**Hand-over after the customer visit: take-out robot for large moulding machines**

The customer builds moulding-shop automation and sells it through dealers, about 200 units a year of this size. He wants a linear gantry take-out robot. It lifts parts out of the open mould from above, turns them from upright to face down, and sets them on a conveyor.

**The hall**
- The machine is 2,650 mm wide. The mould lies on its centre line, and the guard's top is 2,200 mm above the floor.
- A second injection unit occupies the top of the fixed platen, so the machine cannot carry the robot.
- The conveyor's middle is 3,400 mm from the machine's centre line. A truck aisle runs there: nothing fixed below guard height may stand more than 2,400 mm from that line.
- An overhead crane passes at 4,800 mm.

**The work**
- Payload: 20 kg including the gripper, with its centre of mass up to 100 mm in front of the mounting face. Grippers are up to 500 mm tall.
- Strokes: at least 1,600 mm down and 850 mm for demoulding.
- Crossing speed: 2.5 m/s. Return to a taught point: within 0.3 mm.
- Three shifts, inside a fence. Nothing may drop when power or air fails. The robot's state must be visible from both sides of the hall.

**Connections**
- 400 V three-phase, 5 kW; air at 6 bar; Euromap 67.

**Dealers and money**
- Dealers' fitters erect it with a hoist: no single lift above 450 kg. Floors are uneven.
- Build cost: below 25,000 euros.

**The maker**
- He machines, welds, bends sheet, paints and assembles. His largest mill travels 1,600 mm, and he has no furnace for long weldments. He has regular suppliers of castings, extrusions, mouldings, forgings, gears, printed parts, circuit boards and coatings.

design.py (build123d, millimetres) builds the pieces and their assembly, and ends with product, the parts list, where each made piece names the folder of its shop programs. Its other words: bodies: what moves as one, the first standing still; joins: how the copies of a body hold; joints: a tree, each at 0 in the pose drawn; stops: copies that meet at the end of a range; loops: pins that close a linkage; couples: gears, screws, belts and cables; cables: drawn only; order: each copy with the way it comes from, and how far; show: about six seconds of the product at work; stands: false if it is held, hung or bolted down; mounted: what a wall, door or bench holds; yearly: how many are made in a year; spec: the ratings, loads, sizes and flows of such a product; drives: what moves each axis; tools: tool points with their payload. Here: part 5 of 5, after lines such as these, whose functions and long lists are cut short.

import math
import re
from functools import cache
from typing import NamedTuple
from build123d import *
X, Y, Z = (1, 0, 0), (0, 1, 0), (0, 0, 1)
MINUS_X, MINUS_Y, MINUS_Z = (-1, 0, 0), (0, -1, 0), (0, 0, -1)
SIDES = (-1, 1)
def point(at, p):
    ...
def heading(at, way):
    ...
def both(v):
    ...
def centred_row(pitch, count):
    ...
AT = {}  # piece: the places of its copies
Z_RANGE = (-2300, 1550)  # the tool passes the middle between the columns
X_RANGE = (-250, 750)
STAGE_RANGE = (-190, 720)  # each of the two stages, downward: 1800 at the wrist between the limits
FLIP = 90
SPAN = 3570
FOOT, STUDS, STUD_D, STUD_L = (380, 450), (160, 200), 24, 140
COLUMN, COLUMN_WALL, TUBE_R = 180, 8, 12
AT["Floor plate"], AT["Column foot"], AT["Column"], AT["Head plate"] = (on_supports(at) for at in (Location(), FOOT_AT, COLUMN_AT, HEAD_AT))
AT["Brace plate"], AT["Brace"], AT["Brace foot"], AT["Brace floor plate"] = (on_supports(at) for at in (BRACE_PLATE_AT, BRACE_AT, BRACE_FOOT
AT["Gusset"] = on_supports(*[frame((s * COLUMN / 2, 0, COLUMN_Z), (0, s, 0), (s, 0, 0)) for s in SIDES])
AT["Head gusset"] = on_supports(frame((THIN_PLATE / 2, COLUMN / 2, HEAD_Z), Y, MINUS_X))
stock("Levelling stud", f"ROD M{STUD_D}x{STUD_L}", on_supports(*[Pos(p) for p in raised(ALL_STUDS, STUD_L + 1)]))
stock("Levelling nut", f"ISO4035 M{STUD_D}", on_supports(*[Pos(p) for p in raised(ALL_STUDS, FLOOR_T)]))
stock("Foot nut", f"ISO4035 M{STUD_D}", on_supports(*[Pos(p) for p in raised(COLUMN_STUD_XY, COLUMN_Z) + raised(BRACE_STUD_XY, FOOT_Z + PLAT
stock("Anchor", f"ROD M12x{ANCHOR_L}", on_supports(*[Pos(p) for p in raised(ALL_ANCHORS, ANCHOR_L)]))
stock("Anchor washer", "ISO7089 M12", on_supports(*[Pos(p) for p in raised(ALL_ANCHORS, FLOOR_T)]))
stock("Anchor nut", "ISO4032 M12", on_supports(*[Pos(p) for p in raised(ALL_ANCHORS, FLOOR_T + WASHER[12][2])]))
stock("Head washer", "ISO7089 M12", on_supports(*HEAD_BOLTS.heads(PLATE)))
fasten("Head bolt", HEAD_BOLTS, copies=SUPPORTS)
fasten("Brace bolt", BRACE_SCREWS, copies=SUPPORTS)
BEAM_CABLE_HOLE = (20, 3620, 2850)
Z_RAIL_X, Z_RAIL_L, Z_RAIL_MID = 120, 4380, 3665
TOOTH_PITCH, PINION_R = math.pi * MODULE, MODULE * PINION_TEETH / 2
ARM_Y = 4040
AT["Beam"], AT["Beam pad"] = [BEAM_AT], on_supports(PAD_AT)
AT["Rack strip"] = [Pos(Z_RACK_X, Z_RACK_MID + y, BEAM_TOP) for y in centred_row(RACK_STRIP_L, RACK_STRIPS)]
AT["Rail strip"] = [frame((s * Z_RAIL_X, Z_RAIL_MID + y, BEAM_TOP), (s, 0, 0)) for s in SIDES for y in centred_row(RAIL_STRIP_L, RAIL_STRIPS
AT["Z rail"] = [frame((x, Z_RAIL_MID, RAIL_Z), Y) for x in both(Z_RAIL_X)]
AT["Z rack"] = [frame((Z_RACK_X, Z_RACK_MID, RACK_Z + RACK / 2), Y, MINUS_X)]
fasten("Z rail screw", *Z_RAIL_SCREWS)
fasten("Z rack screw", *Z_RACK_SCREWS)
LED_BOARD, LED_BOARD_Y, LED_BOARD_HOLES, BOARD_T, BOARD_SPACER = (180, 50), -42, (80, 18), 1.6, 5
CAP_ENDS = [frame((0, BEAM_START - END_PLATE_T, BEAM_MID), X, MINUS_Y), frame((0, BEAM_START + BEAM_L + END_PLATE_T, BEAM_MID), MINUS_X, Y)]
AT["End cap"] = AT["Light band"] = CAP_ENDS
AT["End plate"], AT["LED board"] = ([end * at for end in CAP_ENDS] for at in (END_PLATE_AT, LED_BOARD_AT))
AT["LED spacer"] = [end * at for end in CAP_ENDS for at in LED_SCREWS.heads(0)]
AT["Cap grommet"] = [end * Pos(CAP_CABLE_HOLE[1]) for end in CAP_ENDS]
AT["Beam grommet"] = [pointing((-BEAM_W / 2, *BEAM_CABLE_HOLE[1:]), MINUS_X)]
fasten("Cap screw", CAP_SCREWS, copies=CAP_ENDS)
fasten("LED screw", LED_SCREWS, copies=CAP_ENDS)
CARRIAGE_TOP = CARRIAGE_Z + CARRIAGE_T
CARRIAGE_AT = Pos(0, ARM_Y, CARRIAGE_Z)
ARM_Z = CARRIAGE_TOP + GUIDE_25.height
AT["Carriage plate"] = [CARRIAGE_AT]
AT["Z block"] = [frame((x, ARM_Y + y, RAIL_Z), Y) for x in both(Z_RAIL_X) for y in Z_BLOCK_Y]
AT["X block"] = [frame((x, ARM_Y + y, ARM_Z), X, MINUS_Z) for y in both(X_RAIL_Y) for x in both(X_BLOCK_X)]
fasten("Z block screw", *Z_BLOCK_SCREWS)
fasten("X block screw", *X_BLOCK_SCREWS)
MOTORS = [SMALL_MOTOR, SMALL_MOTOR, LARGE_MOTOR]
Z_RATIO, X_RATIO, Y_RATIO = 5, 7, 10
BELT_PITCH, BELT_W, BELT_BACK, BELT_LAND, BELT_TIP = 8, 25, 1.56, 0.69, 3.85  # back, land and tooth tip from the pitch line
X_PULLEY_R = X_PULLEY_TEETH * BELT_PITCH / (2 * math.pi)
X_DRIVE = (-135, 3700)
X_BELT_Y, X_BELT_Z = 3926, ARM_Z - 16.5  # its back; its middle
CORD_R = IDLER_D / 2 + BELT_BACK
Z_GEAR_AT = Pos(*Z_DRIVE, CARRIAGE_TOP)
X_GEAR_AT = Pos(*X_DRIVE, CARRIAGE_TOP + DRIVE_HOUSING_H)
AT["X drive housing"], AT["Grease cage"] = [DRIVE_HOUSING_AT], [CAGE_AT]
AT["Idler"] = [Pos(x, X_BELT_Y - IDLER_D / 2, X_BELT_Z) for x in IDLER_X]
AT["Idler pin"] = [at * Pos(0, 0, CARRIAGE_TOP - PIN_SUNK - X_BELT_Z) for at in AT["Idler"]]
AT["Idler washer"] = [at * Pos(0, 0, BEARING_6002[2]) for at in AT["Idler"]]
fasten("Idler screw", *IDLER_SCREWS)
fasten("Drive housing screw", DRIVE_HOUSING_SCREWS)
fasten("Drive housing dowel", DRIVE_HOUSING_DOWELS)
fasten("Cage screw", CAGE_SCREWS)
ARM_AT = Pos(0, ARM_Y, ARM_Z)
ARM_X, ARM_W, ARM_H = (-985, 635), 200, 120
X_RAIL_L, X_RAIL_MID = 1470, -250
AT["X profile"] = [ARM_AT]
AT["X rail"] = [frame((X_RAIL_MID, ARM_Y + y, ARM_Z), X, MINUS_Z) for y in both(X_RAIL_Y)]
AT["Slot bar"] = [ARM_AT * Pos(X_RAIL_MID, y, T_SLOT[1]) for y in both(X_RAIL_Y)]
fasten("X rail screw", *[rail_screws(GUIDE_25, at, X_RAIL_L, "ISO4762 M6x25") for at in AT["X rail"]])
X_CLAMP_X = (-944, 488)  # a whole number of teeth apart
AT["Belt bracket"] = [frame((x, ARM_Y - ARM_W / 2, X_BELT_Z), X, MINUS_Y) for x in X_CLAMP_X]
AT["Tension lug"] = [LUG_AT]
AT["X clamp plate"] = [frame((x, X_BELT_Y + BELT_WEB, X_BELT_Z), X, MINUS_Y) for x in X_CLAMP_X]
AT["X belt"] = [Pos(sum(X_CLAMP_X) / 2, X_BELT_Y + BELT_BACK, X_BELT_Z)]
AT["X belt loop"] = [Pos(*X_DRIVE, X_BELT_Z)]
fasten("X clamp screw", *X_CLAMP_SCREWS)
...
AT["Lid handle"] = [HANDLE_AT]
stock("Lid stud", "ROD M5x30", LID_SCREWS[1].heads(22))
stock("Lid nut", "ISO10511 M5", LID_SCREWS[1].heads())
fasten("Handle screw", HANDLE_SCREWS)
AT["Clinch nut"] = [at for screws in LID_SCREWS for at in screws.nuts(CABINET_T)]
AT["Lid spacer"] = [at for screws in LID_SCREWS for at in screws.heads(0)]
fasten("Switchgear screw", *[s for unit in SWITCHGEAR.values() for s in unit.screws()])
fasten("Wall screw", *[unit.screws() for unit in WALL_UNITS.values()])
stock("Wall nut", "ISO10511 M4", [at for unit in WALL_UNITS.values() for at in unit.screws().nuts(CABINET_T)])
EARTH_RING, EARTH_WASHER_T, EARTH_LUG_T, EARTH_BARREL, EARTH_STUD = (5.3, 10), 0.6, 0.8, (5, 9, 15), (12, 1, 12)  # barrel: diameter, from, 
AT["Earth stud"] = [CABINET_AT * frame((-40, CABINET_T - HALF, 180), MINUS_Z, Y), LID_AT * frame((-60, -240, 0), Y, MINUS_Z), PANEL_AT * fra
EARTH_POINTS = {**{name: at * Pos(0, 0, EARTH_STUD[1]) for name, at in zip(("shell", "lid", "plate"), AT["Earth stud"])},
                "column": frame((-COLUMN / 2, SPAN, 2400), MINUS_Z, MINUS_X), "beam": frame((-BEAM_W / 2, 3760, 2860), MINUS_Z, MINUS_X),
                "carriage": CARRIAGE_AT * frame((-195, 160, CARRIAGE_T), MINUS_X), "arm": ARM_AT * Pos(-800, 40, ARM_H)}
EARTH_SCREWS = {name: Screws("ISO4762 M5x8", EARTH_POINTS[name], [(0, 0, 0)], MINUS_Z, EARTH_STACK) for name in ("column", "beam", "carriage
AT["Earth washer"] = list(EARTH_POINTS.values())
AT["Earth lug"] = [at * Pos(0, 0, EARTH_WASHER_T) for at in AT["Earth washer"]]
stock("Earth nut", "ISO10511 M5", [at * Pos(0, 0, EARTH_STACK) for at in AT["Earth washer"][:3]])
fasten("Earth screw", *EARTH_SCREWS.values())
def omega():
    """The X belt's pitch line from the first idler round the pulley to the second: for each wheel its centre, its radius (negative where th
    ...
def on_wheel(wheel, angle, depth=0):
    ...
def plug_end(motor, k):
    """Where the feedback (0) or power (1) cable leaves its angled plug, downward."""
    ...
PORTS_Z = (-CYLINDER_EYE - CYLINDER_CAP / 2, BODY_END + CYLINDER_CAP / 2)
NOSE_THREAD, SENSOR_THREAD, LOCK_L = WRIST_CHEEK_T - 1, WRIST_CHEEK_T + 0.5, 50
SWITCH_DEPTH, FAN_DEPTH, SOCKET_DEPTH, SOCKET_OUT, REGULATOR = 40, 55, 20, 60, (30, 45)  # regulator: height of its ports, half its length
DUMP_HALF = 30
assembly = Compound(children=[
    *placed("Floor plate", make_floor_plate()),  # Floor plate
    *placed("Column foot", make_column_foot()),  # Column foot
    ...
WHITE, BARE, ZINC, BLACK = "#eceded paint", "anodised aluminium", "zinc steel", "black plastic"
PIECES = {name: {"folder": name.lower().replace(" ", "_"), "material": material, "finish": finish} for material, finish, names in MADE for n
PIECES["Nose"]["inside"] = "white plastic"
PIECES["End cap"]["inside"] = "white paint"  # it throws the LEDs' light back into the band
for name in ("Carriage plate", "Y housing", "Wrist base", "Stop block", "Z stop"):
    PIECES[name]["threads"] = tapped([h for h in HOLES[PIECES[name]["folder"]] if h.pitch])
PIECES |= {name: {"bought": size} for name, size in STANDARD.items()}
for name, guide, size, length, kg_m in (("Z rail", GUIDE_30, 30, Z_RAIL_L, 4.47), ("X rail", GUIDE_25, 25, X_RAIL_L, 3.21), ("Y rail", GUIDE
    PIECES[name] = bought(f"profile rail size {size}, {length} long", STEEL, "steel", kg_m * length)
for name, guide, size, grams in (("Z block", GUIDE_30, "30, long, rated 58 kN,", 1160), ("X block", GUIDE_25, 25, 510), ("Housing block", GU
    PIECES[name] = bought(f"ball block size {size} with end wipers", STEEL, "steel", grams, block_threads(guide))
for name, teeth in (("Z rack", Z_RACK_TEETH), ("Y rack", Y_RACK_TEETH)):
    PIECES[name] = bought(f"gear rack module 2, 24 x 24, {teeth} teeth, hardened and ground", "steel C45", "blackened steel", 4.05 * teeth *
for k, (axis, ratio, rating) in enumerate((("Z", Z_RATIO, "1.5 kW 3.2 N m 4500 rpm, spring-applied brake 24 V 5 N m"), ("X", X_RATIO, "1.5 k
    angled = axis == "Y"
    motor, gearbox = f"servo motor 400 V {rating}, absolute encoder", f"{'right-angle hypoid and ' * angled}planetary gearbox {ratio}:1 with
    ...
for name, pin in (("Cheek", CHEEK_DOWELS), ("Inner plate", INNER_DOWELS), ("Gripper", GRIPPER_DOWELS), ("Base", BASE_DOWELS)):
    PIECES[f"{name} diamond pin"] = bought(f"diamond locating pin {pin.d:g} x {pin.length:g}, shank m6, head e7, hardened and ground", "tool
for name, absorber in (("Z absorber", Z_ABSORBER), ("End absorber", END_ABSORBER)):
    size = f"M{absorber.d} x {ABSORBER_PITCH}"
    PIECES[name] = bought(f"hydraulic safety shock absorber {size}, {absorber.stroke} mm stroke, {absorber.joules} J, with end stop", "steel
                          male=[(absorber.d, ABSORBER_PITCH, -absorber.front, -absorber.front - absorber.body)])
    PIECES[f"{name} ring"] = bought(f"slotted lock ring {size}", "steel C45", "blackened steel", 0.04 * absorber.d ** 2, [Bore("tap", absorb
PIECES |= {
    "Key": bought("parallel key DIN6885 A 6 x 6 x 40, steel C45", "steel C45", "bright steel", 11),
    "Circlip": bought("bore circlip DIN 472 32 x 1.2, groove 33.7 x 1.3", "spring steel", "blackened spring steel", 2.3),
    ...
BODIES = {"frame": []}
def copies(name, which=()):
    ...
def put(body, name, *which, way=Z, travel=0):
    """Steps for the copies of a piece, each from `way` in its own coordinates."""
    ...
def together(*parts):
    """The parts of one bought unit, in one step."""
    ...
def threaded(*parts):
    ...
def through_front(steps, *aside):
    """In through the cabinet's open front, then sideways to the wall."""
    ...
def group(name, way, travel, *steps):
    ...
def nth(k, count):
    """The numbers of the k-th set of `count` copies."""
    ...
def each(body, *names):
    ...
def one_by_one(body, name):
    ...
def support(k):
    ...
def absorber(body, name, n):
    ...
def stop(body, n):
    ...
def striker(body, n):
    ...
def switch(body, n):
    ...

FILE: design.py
def gearbox(k, body, turning, wheel, n):
    axis = "ZXY"[k]
    return (together(put(body, f"{axis} gearbox", travel=80), put(turning, f"{axis} gearbox output"), put(f"{axis} rotor", f"{axis} gearbox input")) + put(body, "Gearbox screw", *nth(k, 4))
            + put(turning, "Key", k + 1, way=X, travel=7) + put(turning, wheel, n, way=MINUS_Z, travel=70) + put(turning, "End washer", k + 1) + put(turning, "End screw", k + 1))


def motor(axis, body):
    return together(put(body, f"{axis} motor"), put(f"{axis} rotor", f"{axis} rotor")) + put(body, f"{axis} motor screw", travel=260) + put(f"{axis} rotor", "Hub screw", "ZXY".index(axis) + 1, travel=80)


def roller(k, body, turning, name, n):
    steps = put(turning, name, n)
    for number in nth(k, 2)[::-1]:
        steps += together(put(turning, "Roller bearing outer ring", number, way=MINUS_Z, travel=60), put(body, "Roller bearing inner ring", number, way=MINUS_Z, travel=60))
    return steps + put(turning, "Circlip", k + 1, way=MINUS_Z, travel=60)


def chain_end(axis, body, n):
    return put(body, f"{axis} chain end", n) + put(body, f"{axis} chain screw", *nth(n - 1, 2))


def idler(k):
    return (put("carriage", "Idler pin", k + 1) + group(f"idler {k + 1}", Z, 40, roller(k, "carriage", f"idler {k + 1}", "Idler", k + 1))
            + put("carriage", "Idler washer", k + 1) + put("carriage", "Idler screw", k + 1))


def fork(k):
    body = "middle stage"
    return group(f"fork {k + 1}", heading(AT["Fork"][k], Z), 100, put(body, "Fork", k + 1), group(f"Y pulley {k + 1}", heading(AT["Fork"][k], Z), 100, roller(k + 2, body, f"Y pulley {k + 1}", "Y pulley", k + 1),
                 put(body, "Axle sleeve", 2 * k + 1, way=MINUS_Z), put(body, "Axle sleeve", 2 * k + 2)), put(body, "Axle", k + 1, travel=100), put(body, "Y tension screw", *nth(k, 2))) + put(body, "Fork screw", *nth(k, 2))


def earth(body, name):
    n = list(EARTH_POINTS).index(name) + 1
    steps = put(body, "Earth washer", n, travel=20) + put(body, "Earth lug", n, travel=20)
    return steps + (put(body, "Earth screw", list(EARTH_SCREWS).index(name) + 1) if name in EARTH_SCREWS else put(body, "Earth nut", n, travel=20))


def belt_clamp(body, n):
    """It goes on loose, and is drawn tight from outside once the belt is threaded"""
    return put(body, "Belt spacer", n, way=MINUS_Z) + put(body, "Y clamp plate", n, way=MINUS_Z) + put(body, "Y clamp screw", *nth(n - 1, 4))

def slid(body, name, travel):
    """Ball blocks go on from both ends of their rails, two from each."""
    return put(body, name, 1, 3, way=MINUS_X, travel=travel) + put(body, name, 2, 4, way=X, travel=travel)


ORDER = (
    each("frame", "Floor plate", "Brace floor plate", "Anchor", "Anchor washer", "Anchor nut", "Levelling stud") + put("frame", "Levelling nut", travel=STUD_L)
    + support(0) + support(1) + put("frame", "Foot nut", travel=STUD_L) + put("frame", "Brace bolt")
    + group("beam", Z, 100, put("frame", "Beam"), put("frame", "Beam pad", way=MINUS_Z), one_by_one("frame", "Rack strip"), one_by_one("frame", "Rail strip"), each("frame", "End plate", "Z stop"))
    + each("frame", "Head washer", "Head bolt", "Z rail", "Z rail screw") + put("frame", "Z rack", way=MINUS_Y) + put("frame", "Z rack screw")
    + slid("carriage", "Z block", 0.6 * Z_RAIL_L) + absorber("frame", "Z absorber", 1) + absorber("frame", "Z absorber", 2)
    + each("frame", "Beam grommet", "Cap grommet", "LED spacer", "LED board", "LED screw", "Light band", "End cap", "Cap screw")
    + put("frame", "Z tray", way=Y) + each("frame", "Tray screw", "Conduit clip", "Clip screw") + chain_end("Z", "frame", 1) + put("frame", "Chain nut", 1, 2)
    + group("cabinet", MINUS_X, 100, put("frame", "Cabinet shell"), put("frame", "Earth stud", 1), put("frame", "Cabinet roof", way=MINUS_Z), put("frame", "Cabinet floor", way=MINUS_Z),
            through_front(put("frame", "Clinch nut", 1, 3, 5, 7), [0, 40, 0]), through_front(put("frame", "Clinch nut", 2, 4, 6, 8), [0, -40, 0]),
            through_front(put("frame", "Clinch nut", 9, 10), [0, 0, -40]), through_front(put("frame", "Clinch nut", 11, 12), [0, 0, 40]),
            through_front(earth("frame", "shell")), group("mounting plate", MINUS_X, CABINET_D + 20, put("frame", "Mounting plate"), put("frame", "Earth stud", 3), earth("frame", "plate")),
            *[put("frame", name, travel=CABINET_D + 20) for name in SWITCHGEAR], put("frame", "Switchgear screw"), *[put("frame", name, travel=80) for name in SIDE_UNITS | FLOOR_UNITS],
            together(put("frame", "Cable entry"), put("frame", "Entry grommet")), put("frame", "Wall screw"),
            through_front(put("frame", "Wall nut", *range(1, 25))), through_front(put("frame", "Wall nut", 25, 26), [0, CABINET_LIP, 0]))
    + each("frame", "Cabinet bolt", "Lid stud", "Gasket", "Lid spacer") + group("lid", MINUS_X, 60, put("frame", "Cabinet lid"), put("frame", "Earth stud", 2), earth("frame", "lid"), each("frame", "Lid handle", "Handle screw"))
    + each("frame", "Lid nut", "Lid screw")
    + earth("frame", "column") + earth("frame", "beam") + put("frame", "Pendant", way=Y, travel=45)
    + group("carriage", Z, 100, each("carriage", "Carriage plate"), put("carriage", "X block", way=MINUS_Z), put("carriage", "X block screw"), striker("carriage", 1), striker("carriage", 2), switch("carriage", 1), switch("carriage", 2), earth("carriage", "carriage"),
            gearbox(0, "carriage", "Z pinion", "Pinion", 1), put("carriage", "Grease cage", way=MINUS_Z, travel=70), put("carriage", "Cage screw"), motor("Z", "carriage"), put("carriage", "Drive housing dowel"),
            group("X drive", Z, 100, put("carriage", "X drive housing"), gearbox(1, "carriage", "X pulley", "X pulley", 1)), put("carriage", "Drive housing screw"), motor("X", "carriage"),
            group("X tray", Y, 60, put("carriage", "X tray"), put("carriage", "Chain bracket", way=Y)), put("carriage", "X tray screw", travel=110), chain_end("X", "carriage", 1), chain_end("Z", "carriage", 2), put("carriage", "Chain nut", 3, 4, 5, 6))
    + put("carriage", "Z block screw") + idler(0) + idler(1) + put("Z chain bend", "Z chain bend", way=Y, travel=100)
    + group("arm", X, 1200, put("arm", "X profile"), put("arm", "Slot bar", way=MINUS_X, travel=X_RAIL_L + 50), each("arm", "X rail", "X rail screw"), stop("arm", 1), put("arm", "Housing dowel")) + earth("arm", "arm")
    + stop("arm", 2) + each("arm", "Belt bracket", "Tension lug", "Belt bracket washer", "Belt bracket screw", "Tension lug screw", "X tension screw") + threaded(put("arm", "X belt"), put("carriage", "X belt loop"))
    + put("arm", "X clamp plate", way=MINUS_Y, travel=60) + put("arm", "X clamp screw")
    + group("Y housing", X, 60, each("arm", "Y housing"), put("arm", "Housing block", way=MINUS_Z), each("arm", "Housing block screw", "Cheek dowel", "Cheek diamond pin"), striker("arm", 3),
            belt_clamp("arm", 1), chain_end("Y", "arm", 1), switch("arm", 3), switch("arm", 4))
    + put("arm", "Housing screw")
    + group("middle stage", Z, 620, each("middle stage", "Middle profile", "Y rail", "Y rail screw"), put("middle stage", "Y rack", way=MINUS_Y), put("middle stage", "Y rack screw"), stop("middle stage", 4))
    + stop("middle stage", 3) + stop("middle stage", 5)
    # The inner stage rests on its stop until the belt is clamped.
    + put("inner stage", "Inner block", 1, 3, way=X, travel=650) + put("inner stage", "Inner block", 2, 4, way=X, travel=650)
    + group("inner plate", X, 80, each("inner stage", "Inner plate", "Inner plate dowel", "Inner plate diamond pin"), striker("inner stage", 4), belt_clamp("inner stage", 2), belt_clamp("inner stage", 3), chain_end("Y", "inner stage", 2))
    + put("inner stage", "Inner block screw")
    + group("inner profile", X, 60, each("inner stage", "Inner profile", "Profile grommet", "Sensor box", "Sensor box screw", "Cylinder bracket", "Cylinder bracket screw")) + put("inner stage", "Inner plate screw", travel=110)
    + put("middle stage", "Roller post") + put("middle stage", "Idler pin", 3) + group("chain roller", Y, 90, roller(4, "middle stage", "chain roller", "Chain roller", 1))
    + put("middle stage", "Idler washer", 3, travel=60) + put("middle stage", "Roller screw", travel=150)
    + fork(0) + fork(1) + threaded(put("middle stage", "Y belt"))
    + group("Y drive", MINUS_Y, 120, put("arm", "Gear cheek"), gearbox(2, "arm", "Y pinion", "Pinion", 2)) + put("arm", "Cheek screw") + motor("Y", "arm") + put("Y chain bend", "Y chain bend", way=X, travel=200)
    + group("wrist base", MINUS_Z, 40, each("inner stage", "Wrist base", "Base dowel", "Base diamond pin")) + put("inner stage", "Base screw") + put("inner stage", "Shock absorber", way=MINUS_Z, travel=ABSORBER_L) + put("inner stage", "Absorber nut")
    + each("inner stage", "Wrist cheek dowel", "Wrist cheek", "Wrist cheek screw") + put("flap", "Wrist spacer", way=MINUS_Z, travel=20)
    + together(put("inner stage", "Wrist bearing outer ring"), put("flap", "Wrist bearing inner ring"))
    + group("flap", MINUS_Z, 120, each("flap", "Flap", "Crank bush", "Rest button", "Tool plate dowel", "Tool plate", "Tool plate screw", "Gripper dowel", "Gripper diamond pin")) + put("flap", "Wrist shaft", travel=130) + put("flap", "End washer", 4) + put("flap", "End screw", 4)
    + together(put("inner stage", "Lock cylinder"), put("lock bolt", "Lock bolt")) + put("inner stage", "Flap switch")
    + group("cylinder", X, 80, together(put("cylinder", "Flip cylinder"), put("piston", "Piston rod"), put("cylinder", "Upper reed switch"), put("cylinder", "Lower reed switch")), put("piston", "Rod nut", way=MINUS_Z), put("piston", "Rod clevis", way=MINUS_Z))
    + put("inner stage", "Pivot screw", travel=60) + put("piston", "Clevis pin") + put("piston", "Pin clip", way=Y, travel=20)
    + group("gripper", MINUS_X, 60, put("flap", "Gripper frame"), together(put("flap", "Cup stem"), put("flap", "Suction cup")), each("flap", "Cup nut", "Cup tee", "Cup elbow")) + put("flap", "Gripper screw")
    + group("valve plate", Z, 60, put("arm", "Valve plate"), chain_end("X", "arm", 2), put("arm", "Chain nut", 7, 8), each("arm", *VALVES, "Valve screw", "Card spacer", "Bus card", "Card screw")) + put("arm", "Valve plate screw")
    + put("X chain bend", "X chain bend", way=Y, travel=100) + put("arm", "Hood spacer")
    + group("hood", Z, 250, put("arm", "Hood"), put("arm", "Nose", way=MINUS_X, travel=250), put("arm", "Nose screw"), put("arm", "Nose nut"), put("arm", "Nose guard", way=MINUS_Z), put("arm", "Guard screw", travel=60)) + put("arm", "Hood screw")
)


def joined(how, name, to, which=(), partners=()):
    """Joins each copy of a piece to its partner; the copies are shared out evenly among the partners."""
    first, second = copies(name, which), copies(to, partners)
    return [[copy, second[k * len(second) // len(first)], how] for k, copy in enumerate(first)]


WELDS = [("Column", "Column foot"), ("Gusset", "Column"), ("Gusset", "Column foot"), ("Head plate", "Column"), ("Head gusset", "Column"), ("Head gusset", "Head plate"), ("Brace", "Brace foot"),
         ("Brace", "Brace plate"), ("Beam pad", "Beam"), ("Rack strip", "Beam"), ("Rail strip", "Beam"), ("End plate", "Beam"), ("Z stop", "Beam"), ("Chain bracket", "X tray"), ("Cabinet roof", "Cabinet shell"), ("Cabinet floor", "Cabinet shell")]
PRESS_FITS = [("Drive housing dowel", "Carriage plate"), ("Housing dowel", "X profile"), ("Wrist cheek dowel", "Wrist base"), ("Gripper dowel", "Tool plate"), ("Crank bush", "Flap"),
              ("Cheek dowel", "Y housing"), ("Inner plate dowel", "Inner plate"), ("Base dowel", "Wrist base"), ("Tool plate dowel", "Flap"), ("Rest button", "Flap"), ("Wrist bearing outer ring", "Wrist cheek"),
              ("Cheek diamond pin", "Y housing"), ("Inner plate diamond pin", "Inner plate"), ("Base diamond pin", "Wrist base"), ("Gripper diamond pin", "Tool plate")]
# Circlips and grommets spring into their grooves and holes
JOINS = ([j for pair in WELDS for j in joined("weld", *pair)] + [j for pair in PRESS_FITS for j in joined("press", *pair)]
         + [j for k, name in enumerate(("Idler", "Y pulley")) for j in joined("press", "Roller bearing outer ring", name, nth(k, 4)) + joined("snap", "Circlip", name, nth(k, 2))]
         + [j for k, axis in enumerate("ZXY") for j in joined("press", "Key", f"{axis} gearbox output", [k + 1]) + joined("clamp", f"{axis} gearbox input", f"{axis} rotor")]
         + joined("press", "Roller bearing outer ring", "Chain roller", (9, 10)) + joined("snap", "Circlip", "Chain roller", [5])
         + joined("weld", "Cradle", "Column", partners=[2]) + joined("rests", "Pendant", "Cradle", partners=[1]) + joined("clamp", "X clamp plate", "X belt") + joined("snap", "Pin clip", "Clevis pin")
         + joined("press", "Clinch nut", "Cabinet shell", range(1, 9)) + joined("press", "Clinch nut", "Cabinet roof", (9, 10)) + joined("press", "Clinch nut", "Cabinet floor", (11, 12))
         + joined("weld", "Earth stud", "Cabinet shell", [1]) + joined("weld", "Earth stud", "Cabinet lid", [2]) + joined("weld", "Earth stud", "Mounting plate", [3])
         + joined("snap", "Beam grommet", "Beam") + joined("snap", "Cap grommet", "End plate") + joined("snap", "Profile grommet", "Inner profile"))


# ---------------------------------------------------------------- joints
def joint(name, kind, on, moves, at, axis, **words):
    return {"name": name, "type": kind, "on": on, "moves": moves, "at": list(point(at, (0, 0, 0))), "axis": list(axis), **words}


def wheel(body, on, at):
    return joint(body, "hinge", on, body, at, heading(at, Z))


ROLLER_RANGE = [math.degrees(v / CHAIN_RADIUS) for v in STAGE_RANGE]  # it turns only as far as the stroke draws the chain over it
JOINTS = [
    joint("Z", "slide", "frame", "carriage", CARRIAGE_AT, Y, range=list(Z_RANGE)),
    joint("X", "slide", "carriage", "arm", ARM_AT, X, range=list(X_RANGE)),
    joint("Y", "slide", "arm", "middle stage", HOUSING_AT, MINUS_Z, range=list(STAGE_RANGE)),
    joint("telescope", "slide", "middle stage", "inner stage", INNER_PLATE_AT, MINUS_Z, range=list(STAGE_RANGE)),
    joint("C", "hinge", "inner stage", "flap", WRIST_AT, MINUS_Y, range=[0, FLIP], after={"lock": LOCK_STROKE}),
    joint("lock", "slide", "inner stage", "lock bolt", LOCK_SEATS[0], MINUS_Y, range=[0, LOCK_STROKE]),
    joint("cylinder", "hinge", "inner stage", "cylinder", CYLINDER_AT, MINUS_Y, range=[0, 5]),
    joint("piston", "slide", "cylinder", "piston", CRANK_PIN_AT, Z, range=[0, 2 * CRANK]),
    wheel("Z pinion", "carriage", Z_GEAR_AT), wheel("X pulley", "carriage", X_GEAR_AT), wheel("Y pinion", "arm", Y_GEAR_AT),
    *[wheel(f"{axis} rotor", on, at) for axis, on, at in zip("ZXY", ("carriage", "carriage", "arm"), MOTORS_AT)],
    *[wheel(f"idler {k + 1}", "carriage", at) for k, at in enumerate(AT["Idler"])],
    *[wheel(f"Y pulley {k + 1}", "middle stage", at) for k, at in enumerate(AT["Y pulley"])],
    joint("chain roller", "hinge", "middle stage", "chain roller", ROLLER_AT, heading(ROLLER_AT, Z), range=ROLLER_RANGE),
    joint("Y chain", "hinge", "chain roller", "Y chain bend", ROLLER_AT, heading(ROLLER_AT, Z), range=[-v for v in ROLLER_RANGE[::-1]], lifts_off=True),
    joint("Z chain", "slide", "frame", "Z chain bend", Z_CHAIN.at, Y, range=[v / 2 for v in Z_RANGE], lifts_off=True),
    joint("X chain", "slide", "carriage", "X chain bend", X_CHAIN.at, X, range=[v / 2 for v in X_RANGE], lifts_off=True),
]
COUPLES = [
    {"follows": "Z pinion", "drive": "Z", "ratio": -math.degrees(1 / PINION_R), "between": ["Pinion-1", "Z rack-1"]},
    {"follows": "Y pinion", "drive": "Y", "ratio": -math.degrees(1 / PINION_R), "between": ["Pinion-2", "Y rack-1"]},
    {"follows": "X pulley", "drive": "X", "ratio": math.degrees(1 / X_PULLEY_R), "cable": True},
    {"follows": "telescope", "drive": "Y", "ratio": 1, "cable": True},
    *[{"follows": f"{axis} rotor", "drive": drive, "ratio": ratio, "between": [f"{axis} gearbox input-1", f"{axis} gearbox output-1"], "unit": True}
      for axis, drive, ratio in zip("ZXY", ("Z pinion", "X pulley", "Y pinion"), (Z_RATIO, X_RATIO, Y_RATIO))],
    *[{"follows": f"idler {n}", "drive": "X", "ratio": -math.degrees(1 / CORD_R), "cable": True} for n in (1, 2)],
    *[{"follows": f"Y pulley {k + 1}", "drive": "Y", "ratio": heading(at, Z)[1] * math.degrees(1 / Y_PULLEY_R), "cable": True} for k, at in enumerate(AT["Y pulley"])],
    *[{"follows": f"{axis} chain", "drive": axis, "ratio": 0.5, "cable": True} for axis in "ZX"],
    # The inner stage draws the Y chain over its roller, which the links turn as they roll on it.
    {"follows": "Y chain", "drive": "telescope", "ratio": -math.degrees(1 / CHAIN_RADIUS), "cable": True},
    {"follows": "chain roller", "drive": "Y chain", "friction": True, "between": ["Chain roller-1", "Y chain bend-1"]},
]
STOPS = [{"joint": axis, "at": end, "between": [f"{name}-{first + i}", f"Striker-{k + 1}"]}
         for k, (axis, ends, name, first) in enumerate((("Z", Z_RANGE, "Z absorber", 1), ("X", X_RANGE, "End absorber", 1), ("Y", STAGE_RANGE, "End absorber", 3))) for i, end in enumerate(ends)]
STOPS += [{"joint": "telescope", "at": STAGE_RANGE[1], "between": ["End absorber-5", "Striker-4"]}]
STOPS += [{"joint": "C", "at": end, "between": [f"Rest button-{k + 1}", f"Shock absorber-{k + 1}"]} for k, end in enumerate((0, FLIP))]
STOPS += [{"joint": "lock", "at": end, "between": ["Lock bolt-1", "Lock cylinder-1"]} for end in (0, LOCK_STROKE)]
# Racks, belts and pulleys run open: the robot works inside the moulding cell's fence, which is not part of it, and whose doors stop the drives.
DRIVES = [
    {"joint": "Z", "by": ["Z motor-1", "Z rotor-1"], "rated": 500, "peak": 1400, "speed": 2800, "brake": True},
    {"joint": "X", "by": ["X motor-1", "X rotor-1"], "rated": 660, "peak": 1200, "speed": 2100, "brake": True},
    {"joint": "Y", "by": ["Y motor-1", "Y rotor-1"], "rated": 1600, "peak": 3000, "speed": 1500, "brake": True},
    {"joint": "C", "by": ["Flip cylinder-1", "Piston rod-1"], "rated": 49, "peak": 58, "speed": 120},  # the rod's pull and its push at 6 bar, at the ends of the flip
    {"joint": "lock", "by": ["Lock cylinder-1", "Lock bolt-1"], "rated": 130, "peak": 130, "speed": 200},
]


# ---------------------------------------------------------------- cables and hoses
def on(body, *points):
    return [(body, p) for p in points]


def routed(d, finish, *runs):
    """A cable along straight lines, each corner rounded to 3.5 diameters or to the radius given as a fourth number."""
    corners = [(body, Vector(p[:3]), p[3] if len(p) > 3 else 3.5 * d) for run in runs for body, p in run]
    legs = [b[1] - a[1] for a, b in zip(corners, corners[1:])]
    ways = [leg.normalized() for leg in legs]
    backs = [0, *[c[2] * math.tan(math.radians(a.get_angle(b)) / 2) for c, a, b in zip(corners[1:], ways, ways[1:])], 0]
    room = [1, *[min(1, leg.length / max(a + b, 1e-9)) for leg, a, b in zip(legs, backs, backs[1:])], 1]
    through = []
    for k, (body, p, _) in enumerate(corners):
        back = backs[k] * min(room[k], room[k + 1])
        for side, way in [(-1, ways[k - 1])] * (k > 0) + [(1, ways[k % len(ways)])] * (k < len(ways)):
            spot = p + way * (side * back)
            if through and math.dist(through[-1][1], tuple(spot)) < 1:
                if back > 1e-6:
                    continue
                through.pop()
            through.append([body, [round(v, 2) for v in spot], [round(v, 4) for v in way]])
    return {"d": d, "finish": finish, "through": through}


def through_chain(chain, lane, layer=0):
    """From inside the fixed end to inside the moving end; a second layer lies nearer the middle of the bend."""
    fixed, bend, moving = chain.bodies
    r, spot = chain.radius - layer, lambda x, y: point(chain.at, (x, y, lane))
    return (on(fixed, spot(chain.face(-1) - CHAIN_END_L / 6, -r)) + on(bend, (*spot(r, -r), r), (*spot(r, r), r)) + on(moving, spot(chain.face(1) - CHAIN_END_L / 2, r)))


def strands(chain):
    fixed, bend, moving = chain.bodies
    return [routed(chain.height - 2, BLACK, on(body, point(chain.at, (chain.face(s) + 0.5, s * chain.radius, z))), on(bend, point(chain.at, (-chain.tails[s > 0] - 0.5, s * chain.radius, z))))
            for s, body in zip(SIDES, (fixed, moving)) for z in centred_row((chain.width - chain.height) / 2, 3)]


def plug(k, n):
    """Where a motor's cable meets its plug: the x and y as a pair, and the height."""
    x, y, z = point(MOTORS_AT[k], plug_end(MOTORS[k], n))
    return (x, y), z


def top_of(name, n=1, dx=0, dy=0):
    """A terminal on the upper end of a device in the cabinet, in the product's coordinates."""
    size = SWITCHGEAR[name].size
    return point(AT[name][n - 1], (size[0] / 2, dy, size[2] / 2 + dx))


def front_of(name, n=1, dx=0, dy=0):
    return point(AT[name][n - 1], (dx, dy, SWITCHGEAR[name].size[2]))


ENTRY = point(WALL_UNITS["Cable entry"].at, (0, 0, 0))
CHAIN_Z, X_CHAIN_Z = (chain.at.position.Z - chain.radius for chain in (Z_CHAIN, X_CHAIN))
UNDER_TRAY, HOOD_LANE_Z, HOSE_Z, BEHIND_HOUSING = X_TRAY_Z - 25, ARM_Z + ARM_H + 32, ARM_Z + ARM_H + 16, ARM_X[1] - 20
BESIDE_CARRIAGE = -260
# Each cable of the trunk: its conduit (1 power and air, -1 signals), its place in that, and its lane and layer in the Z chain.
TRUNK = {"Z power": (1, (5, 5), 0, 0), "X power": (1, (5, -5), 11, 0), "Y power": (1, (-5, 5), -27, 0), "air": (1, (-5, -5), -38, 0), "carriage": (1, (11, 0), 5.5, 9), "arm": (1, (-11, 0), -13.5, 9),
         "Z feedback": (-1, (4, 4), 20.5, 0), "X feedback": (-1, (4, -4), 28.5, 0), "Y feedback": (-1, (-4, 4), -17.5, 0), "bus": (-1, (-4, -4), -9.5, 0),
         "Z reference": (-1, (10, 0), 35.5, 0), "X reference": (-1, (0, 9), 41, 0), "arm up": (-1, (-10, 0), -22, 9)}
LANE_X = {name: Z_CHAIN_X + lane for name, (_, _, lane, _) in TRUNK.items()}
SHEATH, HOSE, EARTH, CONTROL = "black rubber", "#2a62c8 plastic", "#9bc61f plastic", "#1b2f8a plastic"


def out_of_cabinet(start, name):
    x, y = (a + b for a, b in zip(ENTRY, ENTRY_HOLES[name][1:]))
    return on("frame", start, (*start[:2], ENTRY[2] - 58), (x, y, ENTRY[2] - 42), (x, y, ENTRY[2] + 30))

def conduit(side, across=0, up=0):
    """From above the cabinet, along the beam, round the loop and into the tray; across, up: a place inside it."""
    out, tilt = side * CONDUIT_PITCH / 2, math.radians(LOOP_TILT)
    x, y, r, bend = CONDUIT_X + out, LOOP_Y - out, LOOP_R + out, 3.5 * CONDUIT_D
    far_x, far_z, tray_z = x - 2 * r * math.cos(tilt), CONDUIT_Z + 2 * r * math.sin(tilt), TRAY_Z + TRAY_T + CONDUIT_D / 2
    corners = [(ENTRY[0] + out, ENTRY[1], ENTRY[2] + 110, bend), (ENTRY[0] + out, ENTRY[1], ENTRY[2] + 200, bend), (x, ENTRY[1], CONDUIT_Z - 230, bend), (x, ENTRY[1], CONDUIT_Z, bend),
               (x, y, CONDUIT_Z, r), (far_x, y, far_z, r), (far_x, y + r + 60, far_z, bend), (Z_CHAIN_X - out, TRAY_START - 40, tray_z + 14, bend), (Z_CHAIN_X - out, TRAY_START + 300, tray_z, bend),
               (Z_CHAIN_X - out, Z_CHAIN.end(-1).position.Y - 220, tray_z, bend)]
    return on("frame", *[(a + across, b + up, c + up, radius) for a, b, c, radius in corners])


def trunk(name, lead):
    """Through its conduit and the Z chain, to behind the chain's moving end."""
    side, place, lane, layer = TRUNK[name]
    return lead + conduit(side, *place) + on("frame", (LANE_X[name], Z_CHAIN.end(-1).position.Y - CHAIN_END_L - 30, CHAIN_Z + layer)) + through_chain(Z_CHAIN, lane, layer)


def beside(name):
    return BESIDE_CARRIAGE + TRUNK[name][2]


def under_arm(name):
    """Down through the X tray's slot, and out to the carriage's side."""
    x = LANE_X[name]
    return on("carriage", (x, X_CHAIN_Y + 14, CHAIN_Z + 2 * Z_CHAIN.radius), (x, X_CHAIN_Y + 14, UNDER_TRAY), (x, X_CHAIN_Y - 35, UNDER_TRAY), (beside(name), X_CHAIN_Y - 95, UNDER_TRAY))


def over_to_arm(name, x_lane, y):
    """Down into the X chain, through it, and in under the hood."""
    x, exit_x = LANE_X[name], -515 + x_lane / 2
    return (on("carriage", (x, X_CHAIN_Y + x_lane, CHAIN_Z + 2 * Z_CHAIN.radius), (x, X_CHAIN_Y + x_lane, X_CHAIN_Z)) + through_chain(X_CHAIN, x_lane)
            + on("arm", (exit_x, X_CHAIN_Y + x_lane, X_CHAIN_Z + 2 * X_CHAIN.radius), (exit_x, ARM_Y + 110, HOOD_LANE_Z), (exit_x, y, HOOD_LANE_Z)))


def motor_cable(k, n):
    name, d, ((x, y), z) = f"{'ZXY'[k]} {('feedback', 'power')[n]}", (7, 10)[n], plug(k, n)
    way = trunk(name, out_of_cabinet(top_of("Servo module", k + 1, 45 * SIDES[n]), name))
    if k < 2:
        side_x = min(x - 44, beside(name) + 90) if k == 0 else BESIDE_CARRIAGE + TRUNK[name][2] / 2 - 3
        way += under_arm(name) + on("carriage", (beside(name), ARM_Y - 150 - 200 * (k == 0), UNDER_TRAY), (side_x, y + 50, UNDER_TRAY), (side_x, y, UNDER_TRAY), (side_x, y, z - 140), (x, y, z - 70))
    else:
        arm_y, cross_y, low = ARM_Y + 52 + 12 * n, ARM_Y - 165 - 14 * n, ARM_Z - 10 - 15 * n
        way += over_to_arm(name, -10 + 16 * n, arm_y) + on("arm", (BEHIND_HOUSING, arm_y, HOOD_LANE_Z), (BEHIND_HOUSING, cross_y, HOOD_LANE_Z), (x + 12, cross_y, ARM_Z + 110), (x + 12, cross_y, low), (x, y, low))
    return routed(d, SHEATH, way, on("arm" if k == 2 else "carriage", (x, y, z)))


def to_wrist(k, start):
    """From under the hood through the Y chain and down inside the inner stage."""
    lane, (dx, dz) = centred_row(11, 5)[k], (6.5 * f(2 * math.pi * k / 5) for f in (math.cos, math.sin))
    x, y, chain_y, (low, high) = INNER_X + dx, ARM_Y + 8 * k, Y_CHAIN.at.position.Y + lane, INNER_CABLE_HOLES[1]
    fixed_x, moving_x = (Y_CHAIN.at.position.X + s * Y_CHAIN.radius for s in SIDES)
    return (on("arm", *start, (BEHIND_HOUSING - 2 + lane / 3, y + 12, HOSE_Z), (BEHIND_HOUSING - 2 + lane / 3, chain_y, HOSE_Z), (BEHIND_HOUSING, chain_y, ARM_Z + 20), (fixed_x, chain_y, ARM_Z + 20)) + through_chain(Y_CHAIN, lane)
            + on("inner stage", (moving_x, chain_y, high + 60), (x, ARM_Y + 100, high + dz), (x, ARM_Y + lane / 2, high + dz), (x, ARM_Y + lane / 2, low + dz), (x, ARM_Y + 75, low + dz)))


def port(name, side, dy, z=HOOD_LANE_Z):
    x, y, _ = point(AT[name][0], (side * VALVES[name].size[0] / 2, dy, 0))
    return x, y, z


def valve_hose(k):
    x, y, _ = port("Valve island", 1, 27 + 8 * k)
    return to_wrist(k, [(x, y, HOSE_Z), (x + 300, y, HOSE_Z)])


def card(name):
    """The mouth of a socket on the bus card."""
    return point(BUS_CARD_AT, (*CARD_SOCKETS[name], BOARD_T + 4))


def led_cable(k):
    end, (_, y, z) = CAP_ENDS[k], BEAM_CABLE_HOLE
    lead = out_of_cabinet(top_of("Controller", 1, -20, -48 + 8 * k), ("near light", "far light")[k])
    return routed(5, SHEATH, lead, on("frame", (-170, y + 3 * SIDES[k], ENTRY[2] + 200), (-170, y + 3 * SIDES[k], z), (0, y + 3 * SIDES[k], z), point(end, (0, 10, -200)), point(end, (0, 10, 12)), point(end, (0, LED_BOARD_Y + LED_BOARD[1] / 2, 12))))


def wire(d, finish, a, b, lift=25):
    """In the cabinet, from the front of one device to the front of another."""
    x = min(a[0], b[0]) - lift
    return routed(d, finish, on("frame", a, (x, *a[1:]), (x, *b[1:]), b))


def from_wall(d, finish, name, depth, b, offset=0, lift=25):
    a, inside = (point(WALL_UNITS[name].at, (offset, 0, -depth - v)) for v in (0, 25))
    x = min(inside[0], b[0] - lift)
    return routed(d, finish, on("frame", a, inside, *[(x, *inside[1:])] * (x < inside[0] - 30), (x, *b[1:]), b))


AIR_OUT = point(WALL_UNITS["Air regulator"].at, (REGULATOR[1], 0, REGULATOR[0]))
CYLINDER_PORTS = [point(CYLINDER_AT, (0, CYLINDER_SQUARE / 2 + 16, z)) for z in PORTS_Z]
LOCK_PORT, FLAP_SWITCH_END = (point(at, (0, 0, LOCK_L)) for at in LOCK_SEATS)
SWITCH_ENDS = [point(at, (0, 0, SWITCH_L)) for at in SWITCHES_AT]
DUMP_IN, DUMP_OUT = (point(WALL_UNITS["Dump valve"].at, (x, 0, REGULATOR[0])) for x in both(DUMP_HALF))
BOX_X, BOX_Y, BOX_Z = point(SENSOR_BOX.places[0], (0, 0, SENSOR_BOX.size[2]))


def shifted(p, dx=0, dy=0, dz=0):
    return p[0] + dx, p[1] + dy, p[2] + dz


def to_housing(k, y):
    """Along the arm under the hood, and down its far side to a switch in the Y housing."""
    end = SWITCH_ENDS[k]
    x = end[0] - 60 + 10 * k
    return on("arm", (x, y, HOOD_LANE_Z), (x, ARM_Y + 118, HOOD_LANE_Z - 10), (x, ARM_Y + 118, end[2] + 25), (x, end[1], end[2]), end)


def pendant_lead():
    """Round the column, six turns in the second cradle, and up to the pendant."""
    top, bottom, half = CRADLE_Z[1] + SHEET_T + 4, CRADLE_Z[1] - 350, 130
    corners = [(half, top), (-half, top), (-half, bottom), (half, bottom)] * 6
    coil = [(COLUMN / 2 + 10 + 1.9 * k, SPAN + y, z, 55) for k, (y, z) in enumerate(corners)]
    socket, end = point(WALL_UNITS["Pendant socket"].at, (0, 0, SOCKET_OUT)), point(PENDANT_AT, (100, -PENDANT[1] / 2, PENDANT[2] / 2))
    return routed(7, "grey rubber", on("frame", socket, (*socket[:2], 1400, 100), (socket[0], SPAN + half, 1080, 70), (coil[0][0], SPAN + half, 1080, 55), *coil,
                                       (coil[-1][0], SPAN + half + 30, 1130, 55), (end[0], end[1], 1130, 55), end))


def belt_cords(k):
    """From a clamp of the X belt round its idler to the pulley."""
    wheel, s = omega()[2 * k], -SIDES[k]
    leg = wheel[3 - k]
    spots = [("carriage", wheel, 0), (f"idler {k + 1}", wheel, leg / 2), ("carriage", wheel, leg), ("X pulley", omega()[1], leg)]
    through = [["arm", [X_CLAMP_X[k], X_BELT_Y + BELT_BACK, X_BELT_Z], [s, 0, 0]]]
    through += [[body, [round(v, 2) for v in on_wheel(w, a) + Vector(*X_DRIVE, X_BELT_Z)], [round(s * math.cos(a), 4), round(s * math.sin(a), 4), 0]] for body, w, a in spots]
    return {"d": 1, "finish": "steel", "through": through}


def cup(k, side, beyond=0):
    """The upper or lower mouth of a cup's fitting."""
    return point(FITTINGS_AT[k], (side * (FITTING[1] + beyond), 0, FITTING[2]))


def to_lug(body, name):
    at = EARTH_POINTS[name] * Pos(EARTH_BARREL[2], 0, EARTH_WASHER_T + EARTH_BARREL[0] / 2)
    return on(body, point(at, (32, 0, 10)), point(at, (15, 0, 0)), point(at, (0, 0, 0)))


def earth_terminal(name, lift=0):
    return shifted(front_of("Terminal row", 1, 18, -72 + 8 * list(EARTH_POINTS).index(name)), dx=-lift)


def earth_lead(name):
    """From the terminal row, across the front of the devices and out through the roof."""
    return on("frame", earth_terminal(name)) + out_of_cabinet(earth_terminal(name, 100), name)


# Supply rails:
#   400 V 3 phase, 7.2 A (16 A peak): supply socket, main switch, 16 A breaker, two contactors in series, line module.
#   Earth: supply socket to the terminal row; from there a 4 mm2 wire each to shell, lid, mounting plate, column, beam, carriage and arm, and to the earth terminal of
#     line module, servo modules, power supply and controller. The mounting plate is bare zinc, and takes the cables' screens.
#   560 V DC bus, 9 A: line module to the three servo modules, each 6 A rated and 18 A peak.
#   24 V, 10 A: power supply behind the breaker, then the fuses of the terminal row; controller 1 A, safety relay and contactor coils 0.6 A, brakes 0.5, 0.5 and 0.8 A, dump valve 0.2 A,
#     fan 0.25 A, pendant 0.4 A, bus card and valves 0.5 A, LED boards 0.25 A, electronics of the line and servo modules 1.8 A.
#     A 6.3 A fuse feeds the line module and, from module to module, the servo modules with their brakes; a 4 A fuse the controller with pendant, bus card and LED boards; 2 A fuses the rest.
#   Air, 6 bar: regulator, dump valve with its lockable shut-off, 10 mm hose through the Z and X chains to valve island and ejector.
# Consumers:
#   Z, X and Y motor: servo module 1, 2 and 3, by a 10 mm power cable (4 x 1.5 mm2, one core the earth, and the brake's pair from the module's brake output).
#   Z, X and Y encoder: the same module, by a 7 mm feedback cable.
#   Z and X reference switch: controller inputs, by 5 mm cables. Y reference switch, vacuum switch and the wrist's three switches (by the sensor box): bus card inputs.
#   Arm-up switch: its own 5 mm cable to the terminal row and on to the machine socket; it is the hard-wired contact of Euromap 67's "mould area free".
#   Flip, lock and vacuum valves: bus card outputs; the card hangs on the controller by the 7 mm bus cable (24 V and RS-485).
#   LED boards: controller outputs, by 5 mm cables inside the beam. Fan: terminal row. Pressure switch, pendant and the machine's signals: controller.
#   Stop buttons on cabinet and pendant, and the machine's guard contacts: safety relay.
# Stop, category 1 of IEC 60204-1:
#   At once the relay has the servo modules brake at peak force (from full speed: Z 0.7 m in 0.5 s, X 0.35 m) and drops the dump valve. Without air the flip valve shuts and holds
#   the wrist where it is, the lock bolt springs out, and the ejector's non-return valve keeps the part. After 0.6 s all three brakes fall, the torque is taken off and both contactors open.
#   If the mains fail, the three brakes fall by their springs: Z stops within 1 m, X within 0.4 m. The absorbers take what reaches an end.
CABLES = [
    *[motor_cable(k, n) for k in range(3) for n in (1, 0)],
    *[routed(CONDUIT_D, BLACK, conduit(side)) for side in SIDES],
    routed(10, HOSE, on("frame", AIR_OUT, DUMP_IN)),
    routed(10, HOSE, trunk("air", on("frame", DUMP_OUT, (*DUMP_OUT[:2], ENTRY[2] + 50), (ENTRY[0] + 12, ENTRY[1] - 5, ENTRY[2] + 60))), over_to_arm("air", 22, ARM_Y), on("arm", port("Valve island", -1, 15))),
    routed(7, SHEATH, trunk("bus", out_of_cabinet(top_of("Controller", 1, 20, -45), "bus")), over_to_arm("bus", -22, card("bus")[1]), on("arm", card("bus"))),
    routed(5, SHEATH, trunk("Z reference", out_of_cabinet(top_of("Controller", 1, 20, -30), "Z reference")),
           on("carriage", (LANE_X["Z reference"], X_CHAIN_Y + 30, CHAIN_Z + 2 * Z_CHAIN.radius), (Z_STOP_X, X_CHAIN_Y + 30, SWITCH_ENDS[0][2] + 33), shifted(SWITCH_ENDS[0], dz=33), SWITCH_ENDS[0])),
    routed(5, SHEATH, trunk("X reference", out_of_cabinet(top_of("Controller", 1, 20, -20), "X reference")), under_arm("X reference"),
           on("carriage", (beside("X reference"), ARM_Y + 130, UNDER_TRAY), shifted(SWITCH_ENDS[1], dy=50, dz=-22), shifted(SWITCH_ENDS[1], dz=-22), SWITCH_ENDS[1])),
    led_cable(0), led_cable(1),
    routed(4, SHEATH, on("arm", card("reference"), shifted(card("reference"), dy=22), (-560, ARM_Y + 92, HOOD_LANE_Z)), to_housing(2, ARM_Y + 92)),
    routed(5, SHEATH, trunk("arm up", on("frame", front_of("Terminal row", 1, 18, 70)) + out_of_cabinet(shifted(front_of("Terminal row", 1, 18, 70), dx=-100), "arm up")), over_to_arm("arm up", 30.5, ARM_Y + 84), to_housing(3, ARM_Y + 84)),
    routed(5, SHEATH, on("arm", card("valves"), port("Valve island", -1, -5, card("valves")[2] + 8))),
    routed(4, SHEATH, on("arm", card("ejector"), shifted(card("ejector"), dy=-24), (-300, ARM_Y - 74, HOSE_Z), shifted(port("Vacuum ejector", -1, -10), dx=-25), port("Vacuum ejector", -1, -10))),
    routed(8, HOSE, on("arm", port("Valve island", 1, 8), port("Vacuum ejector", -1, 8))),
    *[routed(6, HOSE, valve_hose(k), on("inner stage", shifted(end, dx=-30, dy=55, dz=30 * SIDES[k])), on("cylinder", shifted(end, dy=45), end)) for k, end in enumerate(CYLINDER_PORTS)],
    routed(6, HOSE, valve_hose(2), on("inner stage", (INNER_X + 50, ARM_Y + 75, INNER_Z + 50), (INNER_X + 50, ARM_Y - 150, INNER_Z + 30), shifted(LOCK_PORT, dy=-42), LOCK_PORT)),
    routed(6, "white plastic", to_wrist(3, [port("Vacuum ejector", 1, 0, HOSE_Z), shifted(port("Vacuum ejector", 1, 0, HOSE_Z), dx=60)]),
           on("inner stage", (INNER_X + 60, ARM_Y + 200, INNER_Z + 140, 80), (INNER_X + 90, ARM_Y + 230, WRIST_Z, 80)), on("flap", shifted(cup(1, -1, 70), dx=50, dy=20), cup(1, -1, 70), cup(1, -1))),
    *[routed(6, "white plastic", on("flap", cup(a, s), cup(a, s, 30), cup(b, s, 30), cup(b, s))) for a, b, s in ((1, 3, 1), (2, 0, -1))],
    routed(6, "white plastic", on("flap", cup(3, -1), cup(2, 1))),
    routed(6, SHEATH, to_wrist(4, [card("wrist"), shifted(card("wrist"), dy=24), (-330, ARM_Y + 69, HOSE_Z)]), on("inner stage", (BOX_X, BOX_Y + 25, BOX_Z + 22), (BOX_X, BOX_Y, BOX_Z + 22))),
    routed(3, SHEATH, on("inner stage", (BOX_X, BOX_Y, BOX_Z - 22), (BOX_X, BOX_Y + 15, BOX_Z - 22), shifted(FLAP_SWITCH_END, dy=20), FLAP_SWITCH_END)),
    *[routed(3, SHEATH, on("inner stage", (BOX_X, BOX_Y, BOX_Z - 7 * SIDES[k]), (BOX_X, BOX_Y + 15, BOX_Z - 7 * SIDES[k])),
             on("cylinder", point(at, (0, -50, 22)), point(at, (0, 0, 22)), point(at, (0, 0, 6)))) for k, at in enumerate(REED_SEATS)],
    # Earth wires
    routed(4, EARTH, on("frame", earth_terminal("shell"), earth_terminal("shell", 50)), to_lug("frame", "shell")),
    routed(4, EARTH, on("frame", earth_terminal("lid"), earth_terminal("lid", 120), (-300, SPAN - 60, CABINET_Z - 60, 40)), to_lug("frame", "lid")),
    routed(4, EARTH, on("frame", earth_terminal("plate"), earth_terminal("plate", 30), point(EARTH_POINTS["plate"], (75, 0, 70))), to_lug("frame", "plate")),
    *[wire(4, EARTH, front_of("Terminal row", 1, 18, 8 * k - 8), front_of(name, n, 15 - SWITCHGEAR[name].size[0] / 2, -18), 18)
      for k, (name, n) in enumerate((("Power supply", 1), ("Controller", 1), ("Line module", 1), ("Servo module", 3), ("Servo module", 2), ("Servo module", 1)))],
    routed(4, EARTH, earth_lead("column"), to_lug("frame", "column")),
    routed(4, EARTH, earth_lead("beam"), on("frame", (-170, SPAN + 70, ENTRY[2] + 200, 70), (-170, SPAN + 70, 2600, 70), (-170, 3760, 2720, 40), (-170, 3760, CONDUIT_Z, 30)), to_lug("frame", "beam")),
    routed(4, EARTH, trunk("carriage", earth_lead("carriage")), under_arm("carriage"), on("carriage", (BESIDE_CARRIAGE - 15, ARM_Y + 160, UNDER_TRAY), (BESIDE_CARRIAGE - 15, ARM_Y + 160, CARRIAGE_TOP + 13)), to_lug("carriage", "carriage")),
    routed(4, EARTH, trunk("arm", earth_lead("arm")), over_to_arm("arm", -30, ARM_Y + 75), on("arm", (-700, ARM_Y + 75, HOOD_LANE_Z)), to_lug("arm", "arm")),
    # In the cabinet
    from_wall(9, SHEATH, "Supply socket", SOCKET_DEPTH, point(WALL_UNITS["Main switch"].at, (-8, 0, -SWITCH_DEPTH - 1))),
    from_wall(9, SHEATH, "Main switch", SWITCH_DEPTH, front_of("Breaker", 1, -25), 8),
    wire(8, SHEATH, front_of("Breaker", 1, 25, -10), front_of("Contactor", 1, 25)), wire(8, SHEATH, front_of("Contactor", 1, -25), front_of("Contactor", 2, -25)),
    wire(8, SHEATH, front_of("Contactor", 2, 25), front_of("Line module", 1, -80)), wire(6, SHEATH, front_of("Breaker", 1, 25, 10), front_of("Power supply", 1, -45), 100),
    *[wire(d, finish, front_of(*a, x, 12), front_of(*b, x, -12)) for d, finish, x in ((6, "orange rubber", 70), (5, CONTROL, 90))  # DC bus and 24 V
      for a, b in ((("Line module", 1), ("Servo module", 3)), (("Servo module", 3), ("Servo module", 2)), (("Servo module", 2), ("Servo module", 1)))],
    *[wire(5, "green plastic", front_of("Controller", 1, 50 - 15 * n), front_of("Servo module", n, 50 - 15 * n)) for n in (1, 2, 3)],
    wire(5, CONTROL, front_of("Power supply", 1, -20), front_of("Terminal row", 1, 0, -60)), wire(5, CONTROL, front_of("Terminal row", 1, 0, 20), front_of("Controller", 1, -60)),
    wire(4, CONTROL, front_of("Terminal row", 1, 0, 60), front_of("Safety relay", 1, 35, -10)), wire(5, CONTROL, front_of("Terminal row", 1, 0, 45), front_of("Line module", 1, -60, -15)),
    *[wire(4, CONTROL, front_of("Safety relay", 1, 15 - 10 * n), front_of("Contactor", n, 15 - 10 * n)) for n in (1, 2)],
    *[wire(4, CONTROL, front_of("Safety relay", 1, 50 - 7 * n, 10), front_of("Servo module", n, -95)) for n in (1, 2, 3)],
    from_wall(4, CONTROL, "Stop button", SWITCH_DEPTH, front_of("Safety relay", 1, 20)), from_wall(4, CONTROL, "Filter fan", FAN_DEPTH, front_of("Terminal row", 1, 0, -40), 54),

    from_wall(4, CONTROL, "Air regulator", SOCKET_DEPTH, front_of("Controller", 1, -70, 40), lift=105),
    from_wall(4, CONTROL, "Dump valve", SOCKET_DEPTH, front_of("Safety relay", 1, 5, 12), lift=95), from_wall(5, "grey rubber", "Machine socket", SOCKET_DEPTH, front_of("Terminal row", 1, -15, 70), 20),
    from_wall(4, EARTH, "Supply socket", SOCKET_DEPTH, front_of("Terminal row", 1, -15, 40), 10),
    *[from_wall(7, "grey rubber", socket, SOCKET_DEPTH, end, offset) for k, socket in enumerate(("Machine socket", "Pendant socket"))
      for end, offset in ((front_of("Safety relay", 1, -35, 10 * SIDES[k]), 6), (front_of("Controller", 1, -70, -40 + 25 * k), -6))],
    pendant_lead(),
    *[strand for chain in CHAINS.values() for strand in strands(chain)],
    belt_cords(0), belt_cords(1),
    *[routed(1, "steel", on("arm", (MIDDLE_X - Y_PULLEY_R, ARM_Y, Y_CLAMP_Z[0])), on("middle stage", (MIDDLE_X - Y_PULLEY_R, ARM_Y, at.position.Z + s * Y_PULLEY_R, Y_PULLEY_R)),
             on(f"Y pulley {k + 1}", (MIDDLE_X, ARM_Y, at.position.Z + s * Y_PULLEY_R)), on("middle stage", (MIDDLE_X + Y_PULLEY_R, ARM_Y, at.position.Z + s * Y_PULLEY_R, Y_PULLEY_R)),
             on("inner stage", (MIDDLE_X + Y_PULLEY_R, ARM_Y, Y_CLAMP_Z[1]))) for k, (s, at) in enumerate(zip(SIDES, AT["Y pulley"]))],
]

product = {
    "name": "Linear take-out robot for injection moulding machines",
    "yearly": 200,
    "pieces": PIECES,
    "bodies": BODIES,
    "joins": JOINS,
    "joints": JOINTS,
    "stops": STOPS,
    "loops": [{"between": ["piston", "flap"], "at": list(point(CRANK_PIN_AT, (0, 0, 0))), "axis": list(MINUS_Y)}],
    "couples": COUPLES,
    "drives": DRIVES,
    "tools": [{"on": "Tool plate-1", "at": list(point(GRIPPER_AT, (0, 0, 0))), "payload_kg": 20}],
    "cables": CABLES,
    "order": ORDER,
    "show": [{"move": {"Z": SPAN / 2 - ARM_Y, "Y": STAGE_RANGE[0] + 10}, "seconds": 1.2}, {"move": {"Y": 320}, "seconds": 0.6}, {"move": {"X": -200}, "seconds": 0.4}, {"move": {"X": 350}, "seconds": 0.5},
             {"move": {"Y": STAGE_RANGE[0] + 10}, "seconds": 0.6}, {"move": {"Z": 1400, "X": 600, "lock": LOCK_STROKE}, "seconds": 1.8}, {"move": {"C": FLIP, "Y": 680}, "seconds": 1}, {"move": {"Y": 0}, "seconds": 0.7}],
    "stands": False,
    "mounted": [copy for name in ("Floor plate", "Brace floor plate", "Anchor") for copy in copies(name)],
    "spec": {
        "grams": 1240000,
        "volts": 400,
        "watts": 5000,
        # From the cup to its hose, under a vacuum of 0.6 bar. The rest of the air runs in hoses and bought units.
        "flows": [{"of": "air", "bar": 0.6, "in": list(point(AT["Suction cup"][0], (0, 0, 36))), "out": list(cup(0, -1, -3)), "bore": 2}],
    },
}
